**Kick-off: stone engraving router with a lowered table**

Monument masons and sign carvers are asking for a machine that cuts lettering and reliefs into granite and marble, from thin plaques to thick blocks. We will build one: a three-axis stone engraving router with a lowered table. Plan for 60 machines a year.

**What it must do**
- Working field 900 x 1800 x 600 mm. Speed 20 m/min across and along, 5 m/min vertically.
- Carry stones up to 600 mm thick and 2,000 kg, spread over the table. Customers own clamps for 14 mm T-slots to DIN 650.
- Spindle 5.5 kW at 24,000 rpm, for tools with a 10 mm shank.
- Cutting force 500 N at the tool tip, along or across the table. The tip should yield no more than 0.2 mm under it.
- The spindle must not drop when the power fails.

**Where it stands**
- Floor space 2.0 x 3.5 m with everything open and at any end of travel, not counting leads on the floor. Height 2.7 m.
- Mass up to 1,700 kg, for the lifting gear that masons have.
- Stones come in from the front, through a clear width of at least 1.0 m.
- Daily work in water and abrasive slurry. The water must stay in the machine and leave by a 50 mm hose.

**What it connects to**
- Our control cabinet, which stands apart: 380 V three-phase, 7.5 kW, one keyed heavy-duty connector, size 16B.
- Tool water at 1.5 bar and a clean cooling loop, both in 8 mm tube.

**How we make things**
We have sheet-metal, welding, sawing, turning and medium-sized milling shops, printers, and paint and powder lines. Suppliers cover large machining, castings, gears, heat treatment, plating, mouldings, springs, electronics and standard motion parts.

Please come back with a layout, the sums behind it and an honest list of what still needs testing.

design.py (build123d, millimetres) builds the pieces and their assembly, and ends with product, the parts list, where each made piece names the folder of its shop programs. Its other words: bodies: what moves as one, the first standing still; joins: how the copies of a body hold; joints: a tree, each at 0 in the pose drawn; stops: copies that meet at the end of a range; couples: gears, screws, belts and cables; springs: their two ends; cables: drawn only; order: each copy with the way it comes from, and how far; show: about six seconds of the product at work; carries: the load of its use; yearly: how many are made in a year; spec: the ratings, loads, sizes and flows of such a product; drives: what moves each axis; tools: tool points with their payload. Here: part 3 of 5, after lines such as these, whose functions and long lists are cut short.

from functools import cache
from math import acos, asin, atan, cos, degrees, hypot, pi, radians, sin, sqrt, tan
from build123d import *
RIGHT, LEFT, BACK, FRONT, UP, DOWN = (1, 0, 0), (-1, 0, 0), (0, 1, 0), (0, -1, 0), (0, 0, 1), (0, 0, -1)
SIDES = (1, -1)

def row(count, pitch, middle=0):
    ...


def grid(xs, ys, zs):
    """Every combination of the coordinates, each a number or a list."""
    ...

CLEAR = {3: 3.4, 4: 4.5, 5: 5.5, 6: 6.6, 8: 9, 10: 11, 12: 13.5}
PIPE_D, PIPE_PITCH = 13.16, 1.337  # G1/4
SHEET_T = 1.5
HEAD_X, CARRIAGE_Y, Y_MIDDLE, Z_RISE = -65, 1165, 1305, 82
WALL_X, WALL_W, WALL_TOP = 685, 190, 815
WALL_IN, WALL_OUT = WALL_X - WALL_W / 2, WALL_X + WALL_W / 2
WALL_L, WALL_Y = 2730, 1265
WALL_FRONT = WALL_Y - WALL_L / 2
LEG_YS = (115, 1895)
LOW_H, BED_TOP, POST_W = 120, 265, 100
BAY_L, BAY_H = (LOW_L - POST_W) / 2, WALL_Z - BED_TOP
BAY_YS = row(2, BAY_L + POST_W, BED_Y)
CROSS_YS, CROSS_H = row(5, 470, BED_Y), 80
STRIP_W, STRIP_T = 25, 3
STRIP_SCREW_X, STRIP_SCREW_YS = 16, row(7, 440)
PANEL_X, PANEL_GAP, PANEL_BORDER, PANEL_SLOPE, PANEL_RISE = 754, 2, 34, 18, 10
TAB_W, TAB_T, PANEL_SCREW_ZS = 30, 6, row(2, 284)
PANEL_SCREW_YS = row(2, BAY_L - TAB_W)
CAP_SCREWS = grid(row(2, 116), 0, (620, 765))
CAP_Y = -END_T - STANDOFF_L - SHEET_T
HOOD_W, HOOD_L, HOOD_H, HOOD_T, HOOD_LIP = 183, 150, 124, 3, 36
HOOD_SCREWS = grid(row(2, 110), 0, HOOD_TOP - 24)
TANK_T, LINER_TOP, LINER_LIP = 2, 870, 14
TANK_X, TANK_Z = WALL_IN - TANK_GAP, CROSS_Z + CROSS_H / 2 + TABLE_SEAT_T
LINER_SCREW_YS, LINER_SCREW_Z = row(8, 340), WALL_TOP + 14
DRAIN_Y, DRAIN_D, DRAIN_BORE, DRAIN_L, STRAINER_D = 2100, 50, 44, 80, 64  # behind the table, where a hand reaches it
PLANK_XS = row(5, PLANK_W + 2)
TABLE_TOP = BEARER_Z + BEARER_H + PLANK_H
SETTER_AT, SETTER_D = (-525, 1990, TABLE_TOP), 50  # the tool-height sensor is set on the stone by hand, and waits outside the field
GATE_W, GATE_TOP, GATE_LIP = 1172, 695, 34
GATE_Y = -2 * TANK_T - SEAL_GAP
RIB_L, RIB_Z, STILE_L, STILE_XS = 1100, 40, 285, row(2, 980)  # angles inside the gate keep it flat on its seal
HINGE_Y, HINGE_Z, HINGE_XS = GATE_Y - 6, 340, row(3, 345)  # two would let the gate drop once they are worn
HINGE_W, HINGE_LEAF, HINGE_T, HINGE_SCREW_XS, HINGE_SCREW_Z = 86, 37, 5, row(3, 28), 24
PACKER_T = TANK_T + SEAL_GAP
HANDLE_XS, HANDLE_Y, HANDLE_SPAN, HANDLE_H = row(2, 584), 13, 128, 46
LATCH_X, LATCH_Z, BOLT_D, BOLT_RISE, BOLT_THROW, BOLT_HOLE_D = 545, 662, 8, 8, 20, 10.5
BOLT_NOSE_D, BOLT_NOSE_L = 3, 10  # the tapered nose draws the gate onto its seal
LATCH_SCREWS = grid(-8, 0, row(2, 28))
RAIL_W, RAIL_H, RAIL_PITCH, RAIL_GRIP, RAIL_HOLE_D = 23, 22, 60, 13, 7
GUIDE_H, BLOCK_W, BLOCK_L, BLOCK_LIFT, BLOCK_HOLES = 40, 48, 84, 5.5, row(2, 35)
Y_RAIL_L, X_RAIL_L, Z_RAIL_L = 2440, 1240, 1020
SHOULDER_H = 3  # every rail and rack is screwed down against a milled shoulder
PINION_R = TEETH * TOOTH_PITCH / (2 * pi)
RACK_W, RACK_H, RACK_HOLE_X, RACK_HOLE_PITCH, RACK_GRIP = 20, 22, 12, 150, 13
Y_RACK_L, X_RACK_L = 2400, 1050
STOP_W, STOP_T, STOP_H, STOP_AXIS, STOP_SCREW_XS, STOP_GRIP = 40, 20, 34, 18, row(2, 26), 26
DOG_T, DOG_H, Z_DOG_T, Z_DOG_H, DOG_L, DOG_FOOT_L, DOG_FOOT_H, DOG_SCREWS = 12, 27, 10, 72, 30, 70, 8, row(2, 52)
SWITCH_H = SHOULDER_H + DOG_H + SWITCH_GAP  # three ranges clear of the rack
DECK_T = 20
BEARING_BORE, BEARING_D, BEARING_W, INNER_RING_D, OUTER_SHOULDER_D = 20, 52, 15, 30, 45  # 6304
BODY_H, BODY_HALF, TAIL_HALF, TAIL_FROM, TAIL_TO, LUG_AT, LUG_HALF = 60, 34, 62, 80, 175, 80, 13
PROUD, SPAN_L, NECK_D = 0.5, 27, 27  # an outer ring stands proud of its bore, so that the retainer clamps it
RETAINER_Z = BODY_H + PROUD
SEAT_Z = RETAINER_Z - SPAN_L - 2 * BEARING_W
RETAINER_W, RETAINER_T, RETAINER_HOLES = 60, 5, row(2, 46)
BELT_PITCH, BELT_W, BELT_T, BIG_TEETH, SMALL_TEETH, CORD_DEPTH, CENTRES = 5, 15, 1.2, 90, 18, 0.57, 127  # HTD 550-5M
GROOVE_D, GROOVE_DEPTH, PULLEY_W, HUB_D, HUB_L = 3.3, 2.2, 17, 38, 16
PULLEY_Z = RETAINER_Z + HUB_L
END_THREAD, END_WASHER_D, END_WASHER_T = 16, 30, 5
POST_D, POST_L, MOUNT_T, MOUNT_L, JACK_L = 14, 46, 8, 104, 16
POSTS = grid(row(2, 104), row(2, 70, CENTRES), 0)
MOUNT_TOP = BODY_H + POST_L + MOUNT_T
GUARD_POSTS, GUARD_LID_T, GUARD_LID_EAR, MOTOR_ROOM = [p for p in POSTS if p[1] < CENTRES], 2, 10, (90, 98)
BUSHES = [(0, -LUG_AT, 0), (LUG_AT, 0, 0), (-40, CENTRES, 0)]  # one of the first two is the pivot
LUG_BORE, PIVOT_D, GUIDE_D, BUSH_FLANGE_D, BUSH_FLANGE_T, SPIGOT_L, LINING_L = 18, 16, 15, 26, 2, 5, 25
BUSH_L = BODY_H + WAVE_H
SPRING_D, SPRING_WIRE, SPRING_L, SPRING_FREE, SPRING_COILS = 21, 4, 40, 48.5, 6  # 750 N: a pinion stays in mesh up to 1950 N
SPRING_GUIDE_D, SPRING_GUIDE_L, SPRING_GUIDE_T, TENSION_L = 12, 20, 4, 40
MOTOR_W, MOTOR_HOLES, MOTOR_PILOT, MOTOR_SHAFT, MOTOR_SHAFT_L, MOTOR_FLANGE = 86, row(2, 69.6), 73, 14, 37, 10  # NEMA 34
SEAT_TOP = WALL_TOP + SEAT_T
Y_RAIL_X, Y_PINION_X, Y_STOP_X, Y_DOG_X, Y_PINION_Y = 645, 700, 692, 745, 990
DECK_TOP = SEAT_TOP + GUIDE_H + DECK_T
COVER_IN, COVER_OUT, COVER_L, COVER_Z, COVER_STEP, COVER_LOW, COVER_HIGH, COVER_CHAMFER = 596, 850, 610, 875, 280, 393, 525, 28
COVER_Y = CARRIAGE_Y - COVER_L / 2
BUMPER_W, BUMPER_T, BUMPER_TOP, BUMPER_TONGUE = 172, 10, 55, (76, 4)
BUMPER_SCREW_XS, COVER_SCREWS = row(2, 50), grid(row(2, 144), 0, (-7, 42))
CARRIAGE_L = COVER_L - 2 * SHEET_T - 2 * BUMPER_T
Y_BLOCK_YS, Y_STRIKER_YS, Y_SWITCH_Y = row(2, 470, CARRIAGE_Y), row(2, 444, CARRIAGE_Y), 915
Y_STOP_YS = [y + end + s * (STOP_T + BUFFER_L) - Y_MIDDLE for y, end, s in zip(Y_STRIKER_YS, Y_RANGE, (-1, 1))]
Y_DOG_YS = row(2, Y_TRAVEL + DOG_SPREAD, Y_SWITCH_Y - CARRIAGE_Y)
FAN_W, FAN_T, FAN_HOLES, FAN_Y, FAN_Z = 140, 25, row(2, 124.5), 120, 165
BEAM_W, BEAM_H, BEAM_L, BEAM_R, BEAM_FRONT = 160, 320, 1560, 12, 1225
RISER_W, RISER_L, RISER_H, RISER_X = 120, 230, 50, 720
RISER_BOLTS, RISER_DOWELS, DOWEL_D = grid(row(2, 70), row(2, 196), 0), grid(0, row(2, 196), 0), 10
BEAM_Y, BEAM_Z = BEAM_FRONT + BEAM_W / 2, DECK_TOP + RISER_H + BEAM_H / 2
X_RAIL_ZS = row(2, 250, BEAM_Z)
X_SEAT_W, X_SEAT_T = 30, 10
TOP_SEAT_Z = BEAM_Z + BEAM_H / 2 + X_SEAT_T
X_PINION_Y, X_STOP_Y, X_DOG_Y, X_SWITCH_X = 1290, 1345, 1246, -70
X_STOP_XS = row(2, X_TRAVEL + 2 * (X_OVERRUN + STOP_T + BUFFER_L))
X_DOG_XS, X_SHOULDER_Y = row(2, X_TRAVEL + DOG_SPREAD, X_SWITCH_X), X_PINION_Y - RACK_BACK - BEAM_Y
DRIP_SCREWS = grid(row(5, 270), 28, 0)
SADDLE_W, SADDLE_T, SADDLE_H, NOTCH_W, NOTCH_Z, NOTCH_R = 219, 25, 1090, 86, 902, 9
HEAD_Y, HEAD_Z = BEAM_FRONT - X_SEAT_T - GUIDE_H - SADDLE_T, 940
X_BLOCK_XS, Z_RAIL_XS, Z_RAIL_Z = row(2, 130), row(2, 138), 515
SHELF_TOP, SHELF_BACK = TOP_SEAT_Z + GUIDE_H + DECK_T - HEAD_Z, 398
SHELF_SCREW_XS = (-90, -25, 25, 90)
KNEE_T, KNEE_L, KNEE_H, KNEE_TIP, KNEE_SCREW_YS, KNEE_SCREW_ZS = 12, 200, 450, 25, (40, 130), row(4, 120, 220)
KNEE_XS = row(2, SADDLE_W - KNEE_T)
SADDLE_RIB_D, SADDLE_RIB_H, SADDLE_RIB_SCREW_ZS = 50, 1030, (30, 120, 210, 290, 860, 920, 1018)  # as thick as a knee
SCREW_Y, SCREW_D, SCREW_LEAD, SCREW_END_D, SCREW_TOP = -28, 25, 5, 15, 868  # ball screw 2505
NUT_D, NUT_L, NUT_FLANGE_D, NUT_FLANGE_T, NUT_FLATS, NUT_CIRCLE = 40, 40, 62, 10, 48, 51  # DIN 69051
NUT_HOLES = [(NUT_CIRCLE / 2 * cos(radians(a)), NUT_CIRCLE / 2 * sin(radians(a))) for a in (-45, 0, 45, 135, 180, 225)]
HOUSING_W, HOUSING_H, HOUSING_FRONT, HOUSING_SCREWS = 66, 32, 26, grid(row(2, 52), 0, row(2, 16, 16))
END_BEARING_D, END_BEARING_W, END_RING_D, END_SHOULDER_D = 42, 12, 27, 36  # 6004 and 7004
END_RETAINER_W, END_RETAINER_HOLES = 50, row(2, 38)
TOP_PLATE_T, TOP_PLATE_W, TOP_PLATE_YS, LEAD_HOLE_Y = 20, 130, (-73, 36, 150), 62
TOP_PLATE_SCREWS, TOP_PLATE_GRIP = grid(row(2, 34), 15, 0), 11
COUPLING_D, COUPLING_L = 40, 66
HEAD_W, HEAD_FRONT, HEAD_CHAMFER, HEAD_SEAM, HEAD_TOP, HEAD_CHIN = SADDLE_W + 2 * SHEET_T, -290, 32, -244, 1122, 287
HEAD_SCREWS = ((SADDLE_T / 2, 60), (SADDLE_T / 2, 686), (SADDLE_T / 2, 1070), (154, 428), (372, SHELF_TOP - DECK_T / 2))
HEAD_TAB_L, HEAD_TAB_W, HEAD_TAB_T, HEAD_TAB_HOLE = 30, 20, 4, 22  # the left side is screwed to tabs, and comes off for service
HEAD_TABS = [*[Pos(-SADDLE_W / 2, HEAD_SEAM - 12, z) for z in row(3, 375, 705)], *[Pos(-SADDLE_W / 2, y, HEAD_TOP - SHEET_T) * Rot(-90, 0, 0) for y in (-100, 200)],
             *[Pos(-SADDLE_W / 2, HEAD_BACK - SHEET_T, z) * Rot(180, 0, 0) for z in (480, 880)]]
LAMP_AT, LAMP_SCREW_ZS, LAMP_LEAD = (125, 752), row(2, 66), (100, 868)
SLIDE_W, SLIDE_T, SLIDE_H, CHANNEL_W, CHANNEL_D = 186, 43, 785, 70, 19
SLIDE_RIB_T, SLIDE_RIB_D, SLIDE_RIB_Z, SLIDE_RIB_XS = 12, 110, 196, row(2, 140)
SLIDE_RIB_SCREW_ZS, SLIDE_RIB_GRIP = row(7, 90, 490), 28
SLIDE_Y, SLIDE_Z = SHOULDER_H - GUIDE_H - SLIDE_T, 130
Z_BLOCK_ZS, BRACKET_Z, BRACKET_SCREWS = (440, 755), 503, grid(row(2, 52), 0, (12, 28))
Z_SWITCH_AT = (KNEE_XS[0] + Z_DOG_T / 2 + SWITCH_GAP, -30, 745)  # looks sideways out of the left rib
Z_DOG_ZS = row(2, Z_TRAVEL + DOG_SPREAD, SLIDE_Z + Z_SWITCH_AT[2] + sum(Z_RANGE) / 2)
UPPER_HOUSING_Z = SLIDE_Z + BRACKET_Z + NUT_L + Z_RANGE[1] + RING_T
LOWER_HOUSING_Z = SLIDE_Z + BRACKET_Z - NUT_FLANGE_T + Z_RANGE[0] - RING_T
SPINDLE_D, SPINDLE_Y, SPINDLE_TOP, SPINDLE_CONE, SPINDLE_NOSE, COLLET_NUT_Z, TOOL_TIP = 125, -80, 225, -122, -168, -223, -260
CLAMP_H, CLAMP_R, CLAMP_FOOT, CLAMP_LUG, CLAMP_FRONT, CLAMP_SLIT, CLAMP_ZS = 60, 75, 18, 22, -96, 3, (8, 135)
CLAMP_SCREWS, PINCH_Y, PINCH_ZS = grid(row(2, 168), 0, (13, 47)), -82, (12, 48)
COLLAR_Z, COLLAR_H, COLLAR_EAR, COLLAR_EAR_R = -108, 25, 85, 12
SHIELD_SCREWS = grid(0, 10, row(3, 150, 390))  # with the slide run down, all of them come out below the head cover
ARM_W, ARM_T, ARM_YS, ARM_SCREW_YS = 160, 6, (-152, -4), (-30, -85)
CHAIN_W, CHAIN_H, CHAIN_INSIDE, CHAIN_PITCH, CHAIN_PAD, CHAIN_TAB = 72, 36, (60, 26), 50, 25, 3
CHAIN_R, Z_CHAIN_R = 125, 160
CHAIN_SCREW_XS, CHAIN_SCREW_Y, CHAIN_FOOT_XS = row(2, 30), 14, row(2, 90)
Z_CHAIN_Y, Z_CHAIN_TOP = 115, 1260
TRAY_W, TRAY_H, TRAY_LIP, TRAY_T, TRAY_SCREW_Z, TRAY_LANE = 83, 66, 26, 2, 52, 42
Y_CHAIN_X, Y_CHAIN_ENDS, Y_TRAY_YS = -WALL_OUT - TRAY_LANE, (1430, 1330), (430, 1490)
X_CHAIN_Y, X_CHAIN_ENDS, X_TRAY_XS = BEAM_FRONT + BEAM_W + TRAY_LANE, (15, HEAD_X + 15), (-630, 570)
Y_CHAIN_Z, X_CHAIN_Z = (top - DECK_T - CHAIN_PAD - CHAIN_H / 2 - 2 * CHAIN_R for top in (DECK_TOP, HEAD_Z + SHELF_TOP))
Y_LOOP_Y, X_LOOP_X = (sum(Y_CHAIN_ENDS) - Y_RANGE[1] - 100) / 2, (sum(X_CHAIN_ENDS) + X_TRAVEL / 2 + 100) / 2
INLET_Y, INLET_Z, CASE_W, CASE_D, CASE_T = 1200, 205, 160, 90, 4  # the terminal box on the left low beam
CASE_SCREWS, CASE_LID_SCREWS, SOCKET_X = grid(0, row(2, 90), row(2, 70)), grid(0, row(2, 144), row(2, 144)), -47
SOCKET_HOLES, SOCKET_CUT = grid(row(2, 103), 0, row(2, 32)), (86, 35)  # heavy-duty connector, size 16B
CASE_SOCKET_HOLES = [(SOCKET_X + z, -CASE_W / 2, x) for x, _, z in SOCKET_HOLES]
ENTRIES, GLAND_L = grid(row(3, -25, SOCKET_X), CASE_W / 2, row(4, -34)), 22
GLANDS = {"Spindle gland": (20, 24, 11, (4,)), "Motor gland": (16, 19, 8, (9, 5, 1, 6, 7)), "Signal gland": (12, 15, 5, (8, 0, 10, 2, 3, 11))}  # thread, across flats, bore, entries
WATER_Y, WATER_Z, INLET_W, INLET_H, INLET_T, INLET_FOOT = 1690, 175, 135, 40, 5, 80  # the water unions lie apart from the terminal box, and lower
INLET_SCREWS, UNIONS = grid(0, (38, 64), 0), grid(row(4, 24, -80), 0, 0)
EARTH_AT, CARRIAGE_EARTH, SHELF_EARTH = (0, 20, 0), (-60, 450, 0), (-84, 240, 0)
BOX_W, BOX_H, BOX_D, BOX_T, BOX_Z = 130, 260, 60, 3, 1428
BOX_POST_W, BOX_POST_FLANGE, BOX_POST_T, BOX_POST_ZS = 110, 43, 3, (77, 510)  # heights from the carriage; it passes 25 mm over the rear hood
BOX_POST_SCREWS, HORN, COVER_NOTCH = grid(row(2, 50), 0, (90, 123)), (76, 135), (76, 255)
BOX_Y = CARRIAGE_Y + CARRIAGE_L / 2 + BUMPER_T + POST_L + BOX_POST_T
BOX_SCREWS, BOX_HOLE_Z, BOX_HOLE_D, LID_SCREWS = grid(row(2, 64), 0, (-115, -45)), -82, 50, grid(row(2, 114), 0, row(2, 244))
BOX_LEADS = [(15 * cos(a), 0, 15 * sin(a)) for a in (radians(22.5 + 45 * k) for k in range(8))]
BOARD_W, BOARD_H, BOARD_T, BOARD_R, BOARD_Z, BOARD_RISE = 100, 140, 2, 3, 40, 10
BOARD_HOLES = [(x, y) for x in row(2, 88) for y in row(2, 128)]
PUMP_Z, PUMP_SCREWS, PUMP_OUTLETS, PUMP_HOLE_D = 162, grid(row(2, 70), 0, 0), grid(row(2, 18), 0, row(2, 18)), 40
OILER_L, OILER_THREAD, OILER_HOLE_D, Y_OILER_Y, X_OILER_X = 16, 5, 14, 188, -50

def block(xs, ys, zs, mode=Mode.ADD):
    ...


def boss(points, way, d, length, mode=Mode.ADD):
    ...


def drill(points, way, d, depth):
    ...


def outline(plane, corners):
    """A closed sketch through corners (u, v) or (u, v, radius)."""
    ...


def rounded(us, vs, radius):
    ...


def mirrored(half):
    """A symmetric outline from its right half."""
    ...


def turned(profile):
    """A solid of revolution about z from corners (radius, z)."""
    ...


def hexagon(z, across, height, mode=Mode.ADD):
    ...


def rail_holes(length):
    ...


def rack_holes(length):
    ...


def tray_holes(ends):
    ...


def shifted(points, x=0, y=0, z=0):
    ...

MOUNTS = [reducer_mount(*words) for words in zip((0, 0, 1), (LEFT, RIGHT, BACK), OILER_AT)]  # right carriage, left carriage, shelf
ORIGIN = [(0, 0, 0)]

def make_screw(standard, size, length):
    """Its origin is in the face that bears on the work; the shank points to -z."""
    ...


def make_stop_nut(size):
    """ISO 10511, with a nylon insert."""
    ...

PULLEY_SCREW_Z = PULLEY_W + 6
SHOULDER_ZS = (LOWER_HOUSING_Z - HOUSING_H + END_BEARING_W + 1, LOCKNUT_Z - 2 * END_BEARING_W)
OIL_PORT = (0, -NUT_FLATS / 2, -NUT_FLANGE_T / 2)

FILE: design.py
def make_ball_nut():
    with BuildPart() as nut:
        with BuildSketch():
            Circle(NUT_FLANGE_D / 2)
            Rectangle(NUT_FLANGE_D, NUT_FLATS, mode=Mode.INTERSECT)
            with Locations(NUT_HOLES):
                Circle(CLEAR[6] / 2, mode=Mode.SUBTRACT)
        extrude(amount=-NUT_FLANGE_T)
        boss(ORIGIN, UP, NUT_D, NUT_L)
        Hole(SCREW_D / 2 + 0.04)
        drill([OIL_PORT], BACK, 6, OILER_THREAD + 1)
        drill([OIL_PORT], BACK, 2, NUT_FLATS / 2)
    return nut.part


def make_locknut():
    with BuildPart() as nut:
        boss(ORIGIN, UP, END_RING_D - 1, 4)
        hexagon(4, 30, 8)
        Hole(BEARING_BORE / 2)
    return nut.part


def make_coupling():
    jaws = COUPLING_L / 2
    with BuildPart() as coupling:
        boss(ORIGIN, UP, COUPLING_D, jaws - 8)
        boss([(0, 0, jaws - 8)], UP, COUPLING_D - 2, 16)  # spider
        boss([(0, 0, jaws + 8)], UP, COUPLING_D, jaws - 8)
        drill(ORIGIN, UP, SCREW_END_D, jaws - 6)
        drill([(0, 0, COUPLING_L)], DOWN, MOTOR_SHAFT, jaws - 6)
    return coupling.part


SPINDLE_PORTS = ((0, -24), (-30, 20), (30, 20))  # plug, water in, water out
SPINDLE_EARTH, EARTH_THREAD, LUG_L, LUG_T, LOCK_T = (0, 42, SPINDLE_TOP), 18, 18, 0.8, 0.7


def make_spindle():
    """Heights are those of the Z slide."""
    r = SPINDLE_D / 2
    with BuildPart() as spindle:
        turned([(16.05, SPINDLE_NOSE), (33, SPINDLE_NOSE), (38, SPINDLE_NOSE + 14), (r - 6, SPINDLE_CONE - 8), (r, SPINDLE_CONE), (r, SPINDLE_TOP - 3), (r - 3, SPINDLE_TOP), (0, SPINDLE_TOP),
                (0, 170), (30, 170), (30, -90), (16.05, -90)])
        boss([(*SPINDLE_PORTS[0], SPINDLE_TOP)], UP, 28, 30)
        boss([(*p, SPINDLE_TOP) for p in SPINDLE_PORTS[1:]], UP, 14, 30)
        drill([SPINDLE_EARTH], DOWN, 6, EARTH_THREAD)
    return spindle.part


def make_spindle_rotor():
    """Its nose is ER25, with the thread M32 x 1.5."""
    nose = COLLET_NUT_Z + 8
    with BuildPart() as rotor:
        turned([(12.5, nose), (16, nose), (16, -89.95), (29.5, -89.95), (29.5, 169.95), (0, 169.95), (0, nose + 45), (9, nose + 45), (9, nose + 25)])
    return rotor.part


def make_collet():
    with BuildPart() as collet:
        turned([(5, 0), (10, 0), (13, 5), (12.5, 8), (9, 33), (5, 33)])
        with PolarLocations(10, 6):
            Box(12, 0.8, 56, mode=Mode.SUBTRACT)
    return collet.part


def make_collet_nut():
    with BuildPart() as nut:
        turned([(10, 0), (18, 0), (21, 3), (21, 28), (16, 28), (16, 5), (13, 5)])
        with PolarLocations(21, 6):
            Box(5, 6, 30, mode=Mode.SUBTRACT)
    return nut.part


def make_cutter():
    with BuildPart() as cutter:
        turned([(0, 0), (0.5, 0), (5, 18), (5, 72), (0, 72)])
    return cutter.part


def make_union():
    """A push-in fitting for 8 mm tube on a G1/4 thread."""
    with BuildPart() as union:
        boss(ORIGIN, DOWN, PIPE_D, 9)
        hexagon(0, 15, 7)
        boss(ORIGIN, UP, 14, 20)
        Hole(3)
    return union.part


def make_bulkhead_union():
    with BuildPart() as union:
        boss(ORIGIN, DOWN, 14, 22)
        hexagon(0, 17, 6)
        boss(ORIGIN, UP, 14, 16)
        Hole(3)
    return union.part


VALVE_L, NOZZLE_L, NOZZLE_BORE = 24, 30, 3.2
HOSE_BEADS = [(0, 0, -31), (-1, -6, -43), (-4, -17, -50), (-9, -29, -53), (-17, -40, -52), (-27, -48, -49), (-39, -53, -48), (-51, -54, -52)]
AIM = (Vector(-COLLAR_EAR, 0, TOOL_TIP - COLLAR_Z) - HOSE_BEADS[-1]).normalized()
JET = AIM * (NOZZLE_L - 1) + HOSE_BEADS[-1]


def make_coolant_valve():
    with BuildPart() as valve:
        boss(ORIGIN, UP, PIPE_D, 9)
        boss(ORIGIN, DOWN, 17, VALVE_L)
        boss([(0, 0, -VALVE_L / 2)], FRONT, 8, 14)
        block(row(2, 5), (-20, -13), row(2, 22, -VALVE_L / 2))
        Hole(3)
    return valve.part


def hose_beads():
    with BuildPart() as beads:
        with Locations(HOSE_BEADS):
            Sphere(8.5, rotation=(20, 30, 0))
        block(row(2, 30), row(2, 30), (-VALVE_L, 0), Mode.SUBTRACT)
    return beads.part


def make_coolant_hose():
    way = [Vector(p) for p in (*ORIGIN, *HOSE_BEADS, JET)]
    with BuildPart() as hose:
        add(hose_beads())
        with Locations(HOSE_BEADS):
            Sphere(4, rotation=(20, 30, 0), mode=Mode.SUBTRACT)
        for a, b in zip(way, way[1:]):
            drill([a], b - a, 6, (b - a).length)
    return hose.part


def make_coolant_nozzle():
    with BuildPart() as nozzle:
        with Locations(Plane(HOSE_BEADS[-1], z_dir=AIM)):
            Cone(7.5, 2.5, NOZZLE_L, align=(Align.CENTER, Align.CENTER, Align.MIN))
        add(hose_beads(), mode=Mode.SUBTRACT)
        drill([HOSE_BEADS[-1]], AIM, NOZZLE_BORE, NOZZLE_L)
    return nozzle.part


def make_hinge_leaf(fixed):
    """Turns about x."""
    way, face, knuckle = -1 if fixed else 1, GATE_Y - HINGE_Y - HINGE_T, HINGE_W / 4
    with BuildPart() as leaf:
        extrude(outline(Plane.XZ.offset(-face), rounded(row(2, HINGE_W), (way * 6.2, way * HINGE_LEAF), 3)), HINGE_T, BACK)
        for a, b in [(-2 * knuckle, -knuckle), (knuckle, 2 * knuckle)] if fixed else [(0.05 - knuckle, knuckle - 0.05)]:
            boss([(a, 0, 0)], RIGHT, 11, b - a)
            block((a, b), (face, 5), (0, way * 8))
        if fixed:
            boss([(-knuckle, 0, 0)], RIGHT, 5, 2 * knuckle)
        else:
            drill([(-knuckle, 0, 0)], RIGHT, 5.06, 2 * knuckle)
        drill(grid(HINGE_SCREW_XS, face, way * HINGE_SCREW_Z), BACK, CLEAR[5], HINGE_T)
    return leaf.part


def make_handle():
    out, inner = HANDLE_SPAN / 2 + 12, HANDLE_SPAN / 2 - 12
    with BuildPart() as handle:
        extrude(outline(Plane.XZ, mirrored([(inner - 10, HANDLE_H - 13, 10), (inner, 0), (out, 0), (out - 12, HANDLE_H, 14)])), 11, both=True)
        drill(grid(row(2, HANDLE_SPAN), 0, 0), UP, 6, 12)
    return handle.part


def make_latch_case():
    """A barrel bolt, shot toward +x; it lies on y = 0."""
    with BuildPart() as case:
        extrude(outline(Plane.XZ, rounded((-38, 38), (-20, 20), 3)), 2, FRONT)
        block((-38, 38), (0, -2 * BOLT_RISE + 2), (-7, 7))
        drill([(-38, -BOLT_RISE, 0)], RIGHT, BOLT_D + 0.1, 76)
        block((-BOLT_THROW - 2.5, 2.5), (-BOLT_RISE, -2 * BOLT_RISE), row(2, 5.1), Mode.SUBTRACT)
        drill(LATCH_SCREWS, FRONT, CLEAR[4], 2)
    return case.part


def make_latch_bolt():
    with BuildPart() as bolt:
        boss([(-16, -BOLT_RISE, 0)], RIGHT, BOLT_D, 75 - BOLT_NOSE_L)
        with Locations(Plane((59 - BOLT_NOSE_L, -BOLT_RISE, 0), z_dir=RIGHT)):
            Cone(BOLT_D / 2, BOLT_NOSE_D / 2, BOLT_NOSE_L, align=(Align.CENTER, Align.CENTER, Align.MIN))
        boss([(0, -BOLT_RISE, 0)], FRONT, 5, 12)
        boss([(0, -BOLT_RISE - 12, 0)], FRONT, 11, 8)
    return bolt.part


def make_fan():
    with BuildPart() as fan:
        with BuildSketch():
            RectangleRounded(FAN_W, FAN_W, 6)
            Circle(FAN_W / 2 - 3, mode=Mode.SUBTRACT)
            Circle(24)
            Rectangle(FAN_W - 4, 5, rotation=45)
        extrude(amount=FAN_T)
        with Locations(*[Rot(0, 0, 45 + 60 * k) * Pos(44, 0, FAN_T / 2) * Rot(22, 0, 0) for k in (0.5, 1.5, 2.5, 3.5, 4.5, 5.5)]):
            Box(42, 30, 1.5)
        drill(grid(FAN_HOLES, FAN_HOLES, 0), UP, CLEAR[4], FAN_T)
    return fan.part


def make_fan_guard():
    with BuildPart() as guard:
        with BuildSketch():
            for r in (66, 57, 48, 39, 30):
                Circle(r + 0.9)
                Circle(r - 0.9, mode=Mode.SUBTRACT)
            Circle(20)
            for angle in (45, -45):
                Rectangle(FAN_HOLES[1] * 2 * sqrt(2), 4, rotation=angle)
            with Locations(grid(FAN_HOLES, FAN_HOLES, 0)):
                Circle(6)
                Circle(CLEAR[4] / 2, mode=Mode.SUBTRACT)
        extrude(amount=2)
    return guard.part


LAMP_HEAD = ((105, -32, -2), (190, -32, 116))  # the two ends of its axis


def make_lamp_head():
    start, end = (Vector(p) for p in LAMP_HEAD)
    length = (end - start).length
    with BuildPart() as head:
        boss([start], end - start, 76, length)
        drill([start], end - start, 66, 4)  # lens
    return head.part


def make_lamp_arm():
    """Its foot stands on x = 0."""
    start, end = (Vector(p) for p in LAMP_HEAD)
    joint = (start + end) / 2
    with BuildPart() as arm:
        extrude(outline(Plane.YZ, rounded(row(2, 46), row(2, 90), 6)), 28, RIGHT)
        extrude(outline(Plane.XZ.offset(-8), [(26, -20), (120, -28, 40), (212, 2, 26), (204, 74, 14), (joint.X - 12, joint.Z + 12), (joint.X - 12, joint.Z - 12), (186, 44, 4), (188, 18, 10), (118, -4, 20), (26, 6)]), 14, BACK)
        boss([(joint.X, 8, joint.Z)], FRONT, 18, 12)
        drill(grid(0, 0, LAMP_SCREW_ZS), RIGHT, 5, 12)
        add(make_lamp_head(), mode=Mode.SUBTRACT)
    return arm.part


def make_chain(radius, fixed_run, moving_run, feet=False):
    """Its loop lies about the x axis, toward -y; the fixed run is the lower one."""
    # The links form one band
    h = CHAIN_H / 2
    lengths = (fixed_run, pi * radius, moving_run)

    def band(depth, beyond=0):
        with BuildSketch(Plane.YZ) as sketch:
            Circle(radius + depth)
            Circle(radius - depth, mode=Mode.SUBTRACT)
            Rectangle(2 * radius, 4 * radius, align=(Align.MIN, Align.CENTER), mode=Mode.SUBTRACT)
            for run, z in ((fixed_run, -radius), (moving_run, radius)):
                with Locations((0, z)):
                    Rectangle(run + beyond, 2 * depth, align=(Align.MIN, Align.CENTER))
        return sketch.sketch

    def pin(s):
        turn = degrees(min(max(s - fixed_run, 0), lengths[1]) / radius)
        return Rot(-turn, 0, 0) * Pos(0, max(fixed_run - s, 0) - max(s - sum(lengths[:2]), 0), -radius)

    pins = [pin(s) for s in row(int(sum(lengths) // CHAIN_PITCH), CHAIN_PITCH, sum(lengths) / 2)]
    with BuildPart() as chain:
        extrude(band(h), CHAIN_W / 2 - 1, both=True)
        with Locations(*pins):
            Cylinder(7, CHAIN_W, rotation=(0, 90, 0))
        with Locations(*[p * Pos(0, 0, -h) for p in pins]):
            Box(CHAIN_W, 5, 5, mode=Mode.SUBTRACT)
        for run, way in ((fixed_run, -1), (moving_run, 1)):
            if feet:
                block(row(2, 106), (run - CHAIN_TAB, run), row(2, CHAIN_H, way * radius))
                drill(grid(CHAIN_FOOT_XS, run, way * radius), FRONT, CLEAR[5], CHAIN_TAB)
            else:
                face = way * (radius + h + (CHAIN_PAD if way > 0 else 0))
                block(row(2, CHAIN_W - 2), (run - 20, run), (way * (radius + h - 1), face))
                block(row(2, 50), (run, run + 2 * CHAIN_SCREW_Y), (face, face - way * CHAIN_TAB))
                drill(grid(CHAIN_SCREW_XS, run + CHAIN_SCREW_Y, face), (0, 0, -way), CLEAR[5], CHAIN_TAB)
        extrude(band(CHAIN_INSIDE[1] / 2, 1), CHAIN_INSIDE[0] / 2, both=True, mode=Mode.SUBTRACT)
    return chain.part


def make_box():
    """Its back lies on y = 0."""
    corners = lambda inset: rounded(row(2, BOX_W - 2 * inset), row(2, BOX_H - 2 * inset), 8 - inset)
    posts = [(x, BOX_T, z + BOARD_Z) for x, z in BOARD_HOLES]
    with BuildPart() as box:
        extrude(outline(Plane.XZ, corners(0)), BOX_D, BACK)
        extrude(outline(Plane.XZ.offset(-BOX_T), corners(BOX_T)), BOX_D, BACK, mode=Mode.SUBTRACT)
        boss(LID_SCREWS, BACK, 12, BOX_D)
        boss(posts, BACK, 7, BOARD_RISE)
        drill(shifted(LID_SCREWS, y=BOX_D), FRONT, 4, 12)
        drill(shifted(posts, y=BOARD_RISE), FRONT, 3, 8)
        drill(BOX_SCREWS, BACK, CLEAR[4], BOX_T)
        drill([(0, 0, BOX_HOLE_Z)], BACK, BOX_HOLE_D, BOX_T)
    return box.part


def make_box_lid():
    with BuildPart() as lid:
        extrude(outline(Plane.XZ, rounded(row(2, BOX_W), row(2, BOX_H), 8)), 4, BACK)
        drill(LID_SCREWS, BACK, CLEAR[4], 4)
    return lid.part


def make_grommet(hole, wall, grip):
    r = hole / 2
    with BuildPart() as grommet:
        turned([(r - wall, -2), (r + wall, -2), (r + wall, 0), (r, 0), (r, grip), (r + wall, grip), (r + wall, grip + 2), (r - wall, grip + 2)])
    return grommet.part


def make_entry_plate():
    """Snaps through box and post; each lead is pushed through a membrane of its own, which seals and grips it. Its face lies on y = 0."""
    grip = BOX_POST_T + BOX_T
    with BuildPart() as plate:
        boss(ORIGIN, BACK, BOX_HOLE_D, grip)
        boss(grid(0, (-2, grip), 0), BACK, BOX_HOLE_D + 6, 2)
        drill([(0, -2, 0)], BACK, 8, grip + 4)
        drill(shifted(BOX_LEADS, y=-2), BACK, 4, grip + 4)
    return plate.part


def make_oil_pump():
    """Its back lies on y = 0, and its four outlets point to -y."""
    with BuildPart() as pump:
        extrude(outline(Plane.XZ, rounded(row(2, 86), row(2, 54), 6)), 60, BACK)
        boss([(0, 31, 0)], UP, 54, 125)  # reservoir
        boss([(0, 31, 0)], UP, 30, 138)  # filler cap
        boss([(0, 60, 0)], BACK, 10, 25)  # plunger
        boss([(0, 85, 0)], BACK, 32, 14)
        boss(PUMP_OUTLETS, FRONT, 9, 12)
        drill(PUMP_SCREWS, BACK, 5, 12)
    return pump.part


def make_oil_fitting():
    with BuildPart() as fitting:
        boss(ORIGIN, DOWN, 6, OILER_THREAD)
        hexagon(0, 8, 5)
        boss([(0, 0, 5)], UP, 9, OILER_L - 5)
        Hole(1.25)
    return fitting.part


def make_terminal_box():
    """Its back lies on x = 0. The socket sits in its front wall, and every lead leaves by a gland in its rear wall."""
    corners = lambda inset: rounded(row(2, CASE_W - 2 * inset), row(2, CASE_W - 2 * inset), 8 - inset)
    with BuildPart() as case:
        extrude(outline(Plane.YZ, corners(0)), CASE_D, LEFT)
        extrude(outline(Plane.YZ.offset(-CASE_T), corners(CASE_T)), CASE_D, LEFT, mode=Mode.SUBTRACT)
        boss(CASE_LID_SCREWS, LEFT, 12, CASE_D)
        drill(shifted(CASE_LID_SCREWS, -CASE_D), RIGHT, 4, 12)
        drill([*CASE_SCREWS, EARTH_AT], LEFT, CLEAR[6], CASE_T)
        block(row(2, SOCKET_CUT[1], SOCKET_X), (-CASE_W / 2, CASE_T - CASE_W / 2), row(2, SOCKET_CUT[0]), Mode.SUBTRACT)
        drill(CASE_SOCKET_HOLES, BACK, 4, CASE_T)
        for thread, _, _, entries in GLANDS.values():
            drill([ENTRIES[k] for k in entries], FRONT, thread, CASE_T)
    return case.part


def make_terminal_box_lid():
    with BuildPart() as lid:
        extrude(outline(Plane.YZ, rounded(row(2, CASE_W), row(2, CASE_W), 8)), CASE_T, LEFT)
        drill(CASE_LID_SCREWS, LEFT, CLEAR[4], CASE_T)
    return lid.part


def make_gland(thread, across, bore):
    with BuildPart() as gland:
        boss(ORIGIN, DOWN, thread, 2 * CASE_T)
        hexagon(0, across, 4)
        hexagon(8, across, 8)  # cap nut
        boss(ORIGIN, UP, across - 2, GLAND_L)
        Hole(bore / 2)
    return gland.part


def make_earth_lug():
    """A crimped ring terminal, its barrel toward +x."""
    with BuildPart() as lug:
        boss(ORIGIN, UP, 11, LUG_T)
        block((0, LUG_L), row(2, 4), (0, LUG_T))
        boss([(8, 0, 3)], RIGHT, 5.6, LUG_L - 8)
        drill(ORIGIN, UP, 6.4, LUG_T)
    return lug.part


SOCKET_L, PLUG_L = 29, 110


def make_socket():
    with BuildPart() as socket:
        block(row(2, 113), (-4, 0), row(2, 43))
        block(row(2, 93), (-SOCKET_L, 0), row(2, 43))
        block(row(2, 83), (0, 22), row(2, 34))
        block(row(2, 84), (-SOCKET_L, 16 - SOCKET_L), row(2, 34), Mode.SUBTRACT)
        block(row(2, 30), (6 - SOCKET_L, 10 - SOCKET_L), row(2, 35.2), Mode.SUBTRACT)
        drill(SOCKET_HOLES, FRONT, CLEAR[4], 4)
    return socket.part


def make_plug():
    """Its face lies on y = 0, and the conduit leaves toward -y."""
    with BuildPart() as plug:
        block(row(2, 83.8), (0, 16), row(2, 33.8))
        extrude(outline(Plane.YZ, [(6, -17.5), (9.8, -16.9), (9.8, 16.9), (6, 17.5)]), 14, both=True)
        extrude(outline(Plane.XZ, rounded(row(2, 93), row(2, 62), 8)), PLUG_L - 30, FRONT)
        boss(ORIGIN, FRONT, 60, PLUG_L)
    return plug.part


def make_tool_setter():
    with BuildPart() as setter:
        boss(ORIGIN, UP, SETTER_D, 24)
        boss(ORIGIN, UP, 24, 30)
    return setter.part


def make_strainer():
    """Its rim lies on the tank's floor, and its basket hangs in the drain."""
    r = DRAIN_BORE / 2 - 1
    with BuildPart() as strainer:
        turned([(0, -20), (r, -20), (r, 0), (STRAINER_D / 2, 0), (STRAINER_D / 2, 1), (r - 1, 1), (r - 1, -19), (0, -19)])
        with PolarLocations(13, 8):
            Hole(3.5)
        Hole(5)
    return strainer.part


# ---------------------------------------------------------------- Where everything stands


def at(points, way=UP, frame=Location()):
    """Places with their z axis along way, given in the coordinates of frame."""
    return [frame * Plane(p, z_dir=way).location for p in points]


def within(frames, *places):
    return [frame * place for frame in frames for place in places]


def turn(angle):
    return Rot(0, 0, angle)


def lying(origin, x, z):
    return Plane(origin, x, z).location


HEAD = Pos(HEAD_X, HEAD_Y, HEAD_Z)
SLIDE = HEAD * Pos(0, SLIDE_Y, SLIDE_Z)
SPINDLE = SLIDE * Pos(0, SPINDLE_Y, 0)
SCREW = HEAD * Pos(0, SCREW_Y, 0)
SHELF = Pos(HEAD_X, X_PINION_Y, HEAD_Z + SHELF_TOP)
CARRIAGES = [Pos(s * Y_PINION_X, Y_PINION_Y, DECK_TOP) for s in SIDES]
REDUCERS = [*CARRIAGES, SHELF]
MOTORS = [*within(REDUCERS, Pos(0, CENTRES, MOUNT_TOP)), SCREW * Pos(0, 0, NOTCH_Z + TOP_PLATE_T)]
WALLS = [Pos(0, WALL_Y, 0) * turn(a) for a in (0, 180)]  # the left wall's fittings are the right one's, turned round

LEGS = [Pos(s * WALL_X, y, 0) * turn(a) for s in SIDES for y, a in zip(LEG_YS, (0, 180))]
WALL_ENDS = [Pos(s * WALL_X, y, 0) * turn(a) for y, a in ((WALL_FRONT, 0), (WALL_FRONT + WALL_L, 180)) for s in SIDES]
PANELS = [Pos(s * PANEL_X, y, BED_TOP + BAY_H / 2) * turn(90 - 90 * s) for s in SIDES for y in BAY_YS]
EDGE_STRIPS = within(WALLS, Pos(WALL_OUT, 0, WALL_TOP) * turn(180))
LINER_STRIPS = within(WALLS, Pos(TANK_X, 0, WALL_TOP))
Y_BEDS = [Pos(0, Y_MIDDLE, SEAT_TOP) * turn(a) for a in (0, 180)]
Y_RAILS = within(Y_BEDS, Pos(Y_RAIL_X, 0, 0))
X_RAILS = [lying((0, BEAM_FRONT - X_SEAT_T, z), DOWN, FRONT) for z in X_RAIL_ZS]
Z_RAILS = [HEAD * lying((x, SHOULDER_H, Z_RAIL_Z), RIGHT, FRONT) for x in Z_RAIL_XS]
Y_BLOCKS = [Pos(s * Y_RAIL_X, y, SEAT_TOP) * turn(a) for s in SIDES for y, a in zip(Y_BLOCK_YS, (180, 0))]  # all grease nipples look outward
X_BLOCKS = [lying((HEAD_X + x, BEAM_FRONT - X_SEAT_T, z), way, FRONT) for z in X_RAIL_ZS for x, way in zip(X_BLOCK_XS, (UP, DOWN))]
Z_BLOCKS = [HEAD * lying((x, SHOULDER_H, SLIDE_Z + z), way, FRONT) for x in Z_RAIL_XS for z, way in zip(Z_BLOCK_ZS, (LEFT, RIGHT))]
Y_RACKS = within(Y_BEDS, Pos(Y_PINION_X + PINION_R, 0, 0))
X_RACK = Pos(0, X_PINION_Y - PINION_R, TOP_SEAT_Z) * turn(-90)
Y_STOPS = [Pos(s * Y_STOP_X, Y_MIDDLE + y, SEAT_TOP) * turn(a) for s in SIDES for y, a in zip(Y_STOP_YS, (0, 180))]
X_STOPS = [Pos(x, X_STOP_Y, TOP_SEAT_Z) * turn(a) for x, a in zip(X_STOP_XS, (-90, 90))]
STRIKER = lying((HEAD_X, X_STOP_Y, HEAD_Z + SHELF_TOP - DECK_T), BACK, DOWN)
SPRING_BLOCKS = [frame * mount["stop"] for frame, mount in zip(REDUCERS, MOUNTS)]
Y_STRIKERS = [lying((s * Y_STOP_X, y, DECK_TOP - DECK_T), RIGHT, DOWN) for s in SIDES for y in Y_STRIKER_YS]
STOP_BLOCKS = [*Y_STOPS, *X_STOPS, STRIKER, *SPRING_BLOCKS, *Y_STRIKERS]
DOGS = [*[Pos(s * Y_DOG_X, Y_MIDDLE + y, SEAT_TOP + SHOULDER_H) for s in SIDES for y in Y_DOG_YS], *[Pos(x, X_DOG_Y, TOP_SEAT_Z + SHOULDER_H) * turn(90) for x in X_DOG_XS]]
Z_DOGS = [HEAD * lying((KNEE_XS[0], -SADDLE_RIB_D, z), RIGHT, FRONT) for z in Z_DOG_ZS]
SPRINGS = [frame * at([mount["seat"]], mount["away"])[0] for frame, mount in zip(REDUCERS, MOUNTS)]
PIVOTS = [frame * Pos(mount["pivot"]) for frame, mount in zip(REDUCERS, MOUNTS)]
LININGS = within(PIVOTS, Pos(0, 0, 1), Pos(0, 0, BODY_H - 1 - LINING_L))
GUIDES = [frame * Pos(guide) for frame, mount in zip(REDUCERS, MOUNTS) for guide in mount["guides"]]
BUMPERS = [Pos(s * Y_STOP_X, y, DECK_TOP) * turn(a) for s in SIDES for y, a in zip(row(2, CARRIAGE_L, CARRIAGE_Y), (0, 180))]
RISERS = [Pos(s * RISER_X, BEAM_Y, DECK_TOP) for s in SIDES]
FANS = [lying((s * COVER_OUT, COVER_Y + FAN_Y, COVER_Z + FAN_Z), BACK, (s, 0, 0)) for s in SIDES]
DRIP_TRAY = Pos(0, BEAM_FRONT, BEAM_Z - BEAM_H / 2)
Y_TRAY = Pos(-WALL_OUT, sum(Y_TRAY_YS) / 2, Y_CHAIN_Z - CHAIN_H / 2 - TRAY_T) * turn(90)
X_TRAY = Pos(sum(X_TRAY_XS) / 2, BEAM_FRONT + BEAM_W, X_CHAIN_Z - CHAIN_H / 2 - TRAY_T)
Y_CHAIN = Pos(Y_CHAIN_X, Y_LOOP_Y, Y_CHAIN_Z + CHAIN_R)
X_CHAIN = Pos(X_LOOP_X, X_CHAIN_Y, X_CHAIN_Z + CHAIN_R) * turn(90)
Z_CHAIN = HEAD * lying((0, Z_CHAIN_Y - Z_CHAIN_R, Z_CHAIN_TOP), RIGHT, FRONT) * Rot(0, 0, 180)
Y_RUNS, X_RUNS = [end - Y_LOOP_Y for end in Y_CHAIN_ENDS], [X_LOOP_X - end for end in X_CHAIN_ENDS]
Z_RUNS = (Z_CHAIN_TOP - NOTCH_Z - TOP_PLATE_T, Z_CHAIN_TOP - SLIDE_Z - SLIDE_H - ARM_T)
HOUSINGS = [SCREW * Pos(0, 0, UPPER_HOUSING_Z), SCREW * Pos(0, 0, LOWER_HOUSING_Z) * Rot(0, 180, 0)]
NUT = SCREW * Pos(0, 0, SLIDE_Z + BRACKET_Z)
KNEES = [HEAD * Pos(x, SADDLE_T, SHELF_TOP) for x in KNEE_XS]
SADDLE_RIBS, SLIDE_RIBS = at(grid(KNEE_XS, 0, 0), UP, HEAD), at(grid(SLIDE_RIB_XS, 0, 0), UP, SLIDE)
OILERS = [*[frame * Pos(mount["oiler"]) for frame, mount in zip(REDUCERS, MOUNTS)], *at([OIL_PORT], FRONT, NUT)]
CLAMPS = [SPINDLE * Pos(0, 0, z) for z in CLAMP_ZS]
COLLAR = SPINDLE * Pos(0, 0, COLLAR_Z)
NOZZLES = [COLLAR * turn(a) * Pos(COLLAR_EAR, 0, 0) for a in (0, 180)]
LAMP = HEAD * Pos(HEAD_W / 2, *LAMP_AT)
HINGES = [Pos(x, HINGE_Y, HINGE_Z) for x in HINGE_XS]
HANDLES = [Pos(x, HANDLE_Y, GATE_TOP) for x in HANDLE_XS]
LATCHES = [Pos(s * LATCH_X, GATE_Y, LATCH_Z) * Rot(0, 90 - 90 * s, 0) for s in SIDES]
INLET, WATER = Pos(-WALL_OUT, INLET_Y, INLET_Z), Pos(-WALL_OUT, WATER_Y, WATER_Z)
SOCKET = INLET * Pos(SOCKET_X, -CASE_W / 2, 0) * Rot(0, 90, 0)
EARTHS = [INLET * lying(Vector(EARTH_AT) - (CASE_T, 0, 0), FRONT, LEFT), CARRIAGES[1] * Pos(CARRIAGE_EARTH) * turn(180), SHELF * Pos(SHELF_EARTH) * turn(-90), SPINDLE * Pos(SPINDLE_EARTH)]
ONWARD_EARTHS = [EARTHS[k] * Pos(0, 0, LUG_T) * turn(a) for k, a in ((1, 180), (2, 90))]  # a lug takes one wire, so a second one leads on
BOX_POST, BOX, PUMP = (Pos(-Y_STOP_X, BOX_Y, z) for z in (DECK_TOP, BOX_Z, DECK_TOP + PUMP_Z))
BOARD = BOX * lying((0, BOX_T + BOARD_RISE, BOARD_Z), LEFT, BACK)
FAR_PLUG = Pos(-1640, 640, 31) * turn(12)  # goes into the cabinet
SWITCHES = [*[Pos(s * Y_DOG_X, Y_SWITCH_Y, SEAT_TOP + SWITCH_H) for s in SIDES], Pos(HEAD_X + X_SWITCH_X, X_DOG_Y, TOP_SEAT_Z + SWITCH_H), *at([Z_SWITCH_AT], RIGHT, SLIDE)]
SWITCH_NUTS = [*within(SWITCHES[:3], Pos(0, 0, GUIDE_H + DECK_T - SWITCH_H)), *at([(SLIDE_RIB_T / 2, *Z_SWITCH_AT[1:])], RIGHT, SLIDE_RIBS[0])]
BALL_BEARINGS = within(REDUCERS, Pos(0, 0, SEAT_Z), Pos(0, 0, RETAINER_Z - BEARING_W))
SCREW_BEARING = SCREW * Pos(0, 0, SHOULDER_ZS[0] - END_BEARING_W)
THRUST_BEARINGS = [SCREW * Pos(0, 0, SHOULDER_ZS[1] + k * END_BEARING_W) for k in (0, 1)]
RETAINERS, END_RETAINERS = within(REDUCERS, Pos(0, 0, RETAINER_Z)), [HOUSINGS[0] * Pos(0, 0, HOUSING_H + PROUD), HOUSINGS[1] * Pos(0, 0, HOUSING_H)]
SMALL_PULLEYS = within(REDUCERS, Pos(0, CENTRES, PULLEY_Z))
HINGE_HOLES = grid([h + x for h in HINGE_XS for x in HINGE_SCREW_XS], GATE_Y - HINGE_T, HINGE_Z)
RIB = Pos(0, GATE_Y + TANK_T, HINGE_Z + RIB_Z)


def on_blocks(blocks, grip):
    return within(blocks, *at(grid(BLOCK_HOLES, BLOCK_HOLES, GUIDE_H + grip)))


def on_rails(rails, length):
    return within(rails, *at(grid(0, rail_holes(length), RAIL_GRIP)))


def on_stops(stops):
    return within(stops, *at(grid(STOP_SCREW_XS, 0, STOP_GRIP)))


def on_tray(tray, ends):
    return at(grid([x - sum(ends) / 2 for x in tray_holes(ends)], TRAY_T, TRAY_SCREW_Z), BACK, tray)


def on_chain(chain, runs):
    face = CHAIN_R + CHAIN_H / 2 - CHAIN_TAB
    return at(grid(CHAIN_SCREW_XS, runs[0] + CHAIN_SCREW_Y, -face), UP, chain) + at(grid(CHAIN_SCREW_XS, runs[1] + CHAIN_SCREW_Y, face + CHAIN_PAD), DOWN, chain)


CAP, BUTTON, SUNK, GRUB, HEX = "ISO4762", "ISO7380", "ISO10642", "ISO4026", "ISO4017"
# Screws that clamp metal in tapped holes are set with thread locker, and those that pass the tank or the gate with sealant
SCREWS = {
    "Strip screw": (BUTTON, 5, 10, within(EDGE_STRIPS + LINER_STRIPS, *at(grid(STRIP_SCREW_X, STRIP_SCREW_YS, STRIP_T)))),
    "Panel screw": (BUTTON, 5, 8, within(PANELS, *at(grid(SHEET_T, PANEL_SCREW_YS, PANEL_SCREW_ZS), RIGHT))),
    "Liner screw": (BUTTON, 5, 12, within(LINER_STRIPS, *at(grid(-TANK_T, LINER_SCREW_YS, LINER_SCREW_Z - WALL_TOP), LEFT))),
    "Table screw": (SUNK, 8, 60, at(grid(PLANK_XS, CROSS_YS, TABLE_TOP))),
    "Cap screw": (BUTTON, 5, 10, within(WALL_ENDS[:2], *at(shifted(CAP_SCREWS, y=CAP_Y), FRONT))),
    "Hood screw": (BUTTON, 5, 10, within(WALL_ENDS, *at(shifted(HOOD_SCREWS, y=HOOD_T), BACK))),
    "Hinge screw": (BUTTON, 5, 16, at(shifted(HINGE_HOLES, z=HINGE_SCREW_Z), FRONT)),
    "Sill screw": (BUTTON, 5, 20, at(shifted(HINGE_HOLES, z=-HINGE_SCREW_Z), FRONT)),
    "Handle screw": (BUTTON, 6, 12, within(HANDLES, *at(grid(row(2, HANDLE_SPAN), 0, -TANK_T), DOWN))),
    "Latch screw": (BUTTON, 4, 10, within(LATCHES, *at(shifted(LATCH_SCREWS, y=-2), FRONT))),
    "Y rail screw": (CAP, 6, 25, on_rails(Y_RAILS, Y_RAIL_L)),
    "X rail screw": (CAP, 6, 20, on_rails(X_RAILS, X_RAIL_L)),
    "Z rail screw": (CAP, 6, 25, on_rails(Z_RAILS, Z_RAIL_L)),
    "Y block screw": (CAP, 6, 20, on_blocks(Y_BLOCKS, 13)),
    "X block screw": (CAP, 6, 20, on_blocks(X_BLOCKS, 13)),
    "Z block screw": (CAP, 6, 50, on_blocks(Z_BLOCKS, SLIDE_T)),
    "Y rack screw": (CAP, 6, 25, within(Y_RACKS, *at(grid(RACK_HOLE_X, rack_holes(Y_RACK_L), RACK_GRIP)))),
    "X rack screw": (CAP, 6, 20, at(grid(RACK_HOLE_X, rack_holes(X_RACK_L), RACK_GRIP), UP, X_RACK)),
    "Stop screw": (CAP, 6, 35, on_stops(STOP_BLOCKS)),
    "Dog screw": (CAP, 5, 16, within(DOGS + Z_DOGS, *at(grid(0, DOG_SCREWS, DOG_FOOT_H)))),
    "Bumper screw": (SUNK, 8, 25, within(BUMPERS, *at(grid(BUMPER_SCREW_XS, -BUMPER_T, -DECK_T / 2), FRONT))),
    "Cover screw": (BUTTON, 5, 10, within(BUMPERS, *at(shifted(COVER_SCREWS, y=-BUMPER_T - SHEET_T), FRONT))),
    "Riser screw": (CAP, 10, 65, within(RISERS, *at(shifted(RISER_BOLTS, z=RISER_H)))),
    "Drip tray screw": (BUTTON, 5, 10, at(shifted(DRIP_SCREWS, z=-SHEET_T), DOWN, DRIP_TRAY)),
    "Tray screw": (BUTTON, 5, 10, on_tray(Y_TRAY, Y_TRAY_YS) + on_tray(X_TRAY, X_TRAY_XS)),
    "Chain screw": (BUTTON, 5, 12, on_chain(Y_CHAIN, Y_RUNS) + on_chain(X_CHAIN, X_RUNS)),
    "Z chain screw": (CAP, 5, 10, [p for run, z in zip(Z_RUNS, (-Z_CHAIN_R, Z_CHAIN_R)) for p in at(grid(CHAIN_FOOT_XS, run - CHAIN_TAB, z), FRONT, Z_CHAIN)]),
    "Fan screw": (BUTTON, 4, 35, within(FANS, *at(grid(FAN_HOLES, FAN_HOLES, FAN_T + 2)))),
    "Retainer screw": (BUTTON, 4, 12, [p for plates, holes in ((RETAINERS, RETAINER_HOLES), (END_RETAINERS, END_RETAINER_HOLES)) for p in within(plates, *at(grid(holes, holes, RETAINER_T)))]),
    "Pulley screw": (SUNK, 6, 20, within(REDUCERS, Pos(0, 0, PULLEY_Z + PULLEY_W + END_WASHER_T))),
    "Pulley set screw": (GRUB, 5, 6, within(SMALL_PULLEYS, *at([(MOTOR_SHAFT / 2 + 5, 0, PULLEY_SCREW_Z)], RIGHT))),
    "Post screw": (CAP, 6, 65, within(REDUCERS, *at([(x, y, MOUNT_TOP + GUARD_LID_T * (y < CENTRES)) for x, y, _ in POSTS]))),
    "Jack screw": (GRUB, 4, JACK_L, within(REDUCERS, *at([(x, y + 3 + JACK_L, MOUNT_TOP - MOUNT_T / 2) for x, y, _ in POSTS if y > CENTRES], BACK))),
    "Motor screw": (CAP, 6, 16, within(MOTORS[:3], *at(grid(MOTOR_HOLES, MOTOR_HOLES, MOTOR_FLANGE)))),
    "Z motor screw": (CAP, 6, 20, at(grid(MOTOR_HOLES, MOTOR_HOLES, MOTOR_FLANGE), UP, MOTORS[3])),
    "Bush screw": (CAP, 8, 80, within(REDUCERS, *at(shifted(BUSHES, z=BUSH_L + BUSH_FLANGE_T)))),
    "Tension screw": (HEX, 8, TENSION_L, within(SPRINGS, Pos(0, 0, SPRING_L + TENSION_L))),
    "Shelf screw": (CAP, 8, 35, at(grid(SHELF_SCREW_XS, SADDLE_T - 16, SHELF_TOP - DECK_T / 2), FRONT, HEAD)),
    "Saddle rib screw": (CAP, 6, 65, within(SADDLE_RIBS, *at(grid(0, -SADDLE_RIB_D, SADDLE_RIB_SCREW_ZS), FRONT))),
    "Knee screw": (CAP, 6, 90, within(KNEES, *at(grid(0, -SADDLE_T - SADDLE_RIB_D, KNEE_SCREW_ZS), FRONT))),
    "Knee foot screw": (CAP, 6, 35, within(KNEES, *at(grid(0, KNEE_SCREW_YS, -DECK_T), DOWN))),
    "Housing screw": (CAP, 6, 35, within(HOUSINGS, *at(shifted(HOUSING_SCREWS, y=SADDLE_T - SCREW_Y), BACK))),
    "Ball nut screw": (CAP, 6, 20, at([(x, y, -NUT_FLANGE_T) for x, y in NUT_HOLES], DOWN, NUT)),
    "Bracket screw": (CAP, 6, 25, at(shifted(BRACKET_SCREWS, 0, SLIDE_T - CHANNEL_D - 14, BRACKET_Z), FRONT, SLIDE)),
    "Top plate screw": (CAP, 8, 30, at(shifted(TOP_PLATE_SCREWS, z=NOTCH_Z + TOP_PLATE_GRIP), UP, HEAD)),
    "Slide rib screw": (CAP, 6, 40, within(SLIDE_RIBS, *at(grid(0, SLIDE_RIB_GRIP, SLIDE_RIB_SCREW_ZS), BACK))),
    "Clamp screw": (CAP, 8, 35, within(CLAMPS, *at(shifted(CLAMP_SCREWS, y=-SPINDLE_Y - CLAMP_FOOT), FRONT))),
    "Pinch screw": (CAP, 8, 40, within(CLAMPS, *at(grid(CLAMP_LUG, PINCH_Y, PINCH_ZS), RIGHT))),
    "Spreading screw": (GRUB, 6, 16, within(CLAMPS, *at([(CLAMP_LUG - 2, PINCH_Y, CLAMP_H / 2)], RIGHT))),
    "Collar set screw": (GRUB, 6, 12, [p for s in SIDES for p in at([(0, s * (SPINDLE_D / 2 + 12), COLLAR_H / 2)], (0, s, 0), COLLAR)]),
    "Shield screw": (BUTTON, 5, 10, [p for s in SIDES for p in at(shifted(SHIELD_SCREWS, s * (SLIDE_W / 2 + SHEET_T)), (s, 0, 0), SLIDE)]),
    "Arm screw": (BUTTON, 6, 20, within(SLIDE_RIBS, *at(grid(0, ARM_SCREW_YS, SLIDE_H + ARM_T)))),
    "Head screw": (BUTTON, 5, 12, [p for s in SIDES for p in at([(s * HEAD_W / 2, y, z) for y, z in HEAD_SCREWS], (s, 0, 0), HEAD)]),
    "Head tab screw": (BUTTON, 4, 6, within(within([HEAD], *HEAD_TABS), *at([(-SHEET_T, HEAD_TAB_HOLE, 0)], LEFT))),
    "Lamp screw": (BUTTON, 5, 12, at(grid(-SHEET_T, 0, LAMP_SCREW_ZS), LEFT, LAMP)),
    "Inlet screw": (CAP, 6, 12, at(shifted(INLET_SCREWS, -INLET_T), LEFT, WATER)),
    "Terminal box screw": (CAP, 6, 12, at(shifted(CASE_SCREWS, -CASE_T), LEFT, INLET)),
    "Terminal lid screw": (BUTTON, 4, 12, at(shifted(CASE_LID_SCREWS, -CASE_D - CASE_T), LEFT, INLET)),
    "Earth screw": (CAP, 6, 16, within([EARTHS[0], *ONWARD_EARTHS, EARTHS[3]], Pos(0, 0, LOCK_T + LUG_T))),
    "Socket screw": (CAP, 4, 10, at(shifted(SOCKET_HOLES, y=-4), FRONT, SOCKET)),
    "Box post screw": (CAP, 6, 60, at(BOX_POST_SCREWS, BACK, BOX_POST)),
    "Pump screw": (BUTTON, 5, 12, at(shifted(PUMP_SCREWS, y=-BOX_POST_T), FRONT, PUMP)),
    "Box screw": (BUTTON, 4, 12, at(shifted(BOX_SCREWS, y=BOX_T), BACK, BOX)),
    "Board screw": (CAP, 3, 8, at([(x, y, BOARD_T) for x, y in BOARD_HOLES], UP, BOARD)),
    "Lid screw": (BUTTON, 4, 12, at(shifted(LID_SCREWS, y=BOX_D + 4), BACK, BOX)),
}


def behind(screw, grips):
    """The nuts of screws that pass so much metal; None where one has no nut."""
    return [place * Pos(0, 0, -grip) * Rot(180, 0, 0) for place, grip in zip(SCREWS[screw][3], grips) if grip]


NUTS = {
    "Liner nut": (5, behind("Liner screw", [TANK_T + STRIP_T] * 16)),
    "Hinge nut": (5, behind("Hinge screw", [HINGE_T + TANK_T] * 9)),
    "Sill nut": (5, behind("Sill screw", [HINGE_T + PACKER_T + TANK_T] * 9)),
    "Latch nut": (4, behind("Latch screw", [2 + TANK_T] * 4)),
    "Fan nut": (4, behind("Fan screw", [FAN_T + 2 + SHEET_T] * 8)),
    "Chain nut": (5, behind("Chain screw", ([CHAIN_TAB + TRAY_T] * 2 + [None] * 2) * 2)),
    "Box nut": (4, behind("Box screw", [BOX_T + BOX_POST_T] * 4)),
}
COUNT = {name: len(entry[-1]) for name, entry in (SCREWS | NUTS).items()}


def copies(shape, places):
    return [place * shape for place in places]


def screws(name):
    return copies(make_screw(*SCREWS[name][:3]), SCREWS[name][3])


def nuts(name):
    return copies(make_stop_nut(NUTS[name][0]), NUTS[name][1])


def glands(name):
    *sizes, entries = GLANDS[name]
    return copies(make_gland(*sizes), at([ENTRIES[k] for k in entries], BACK, INLET))
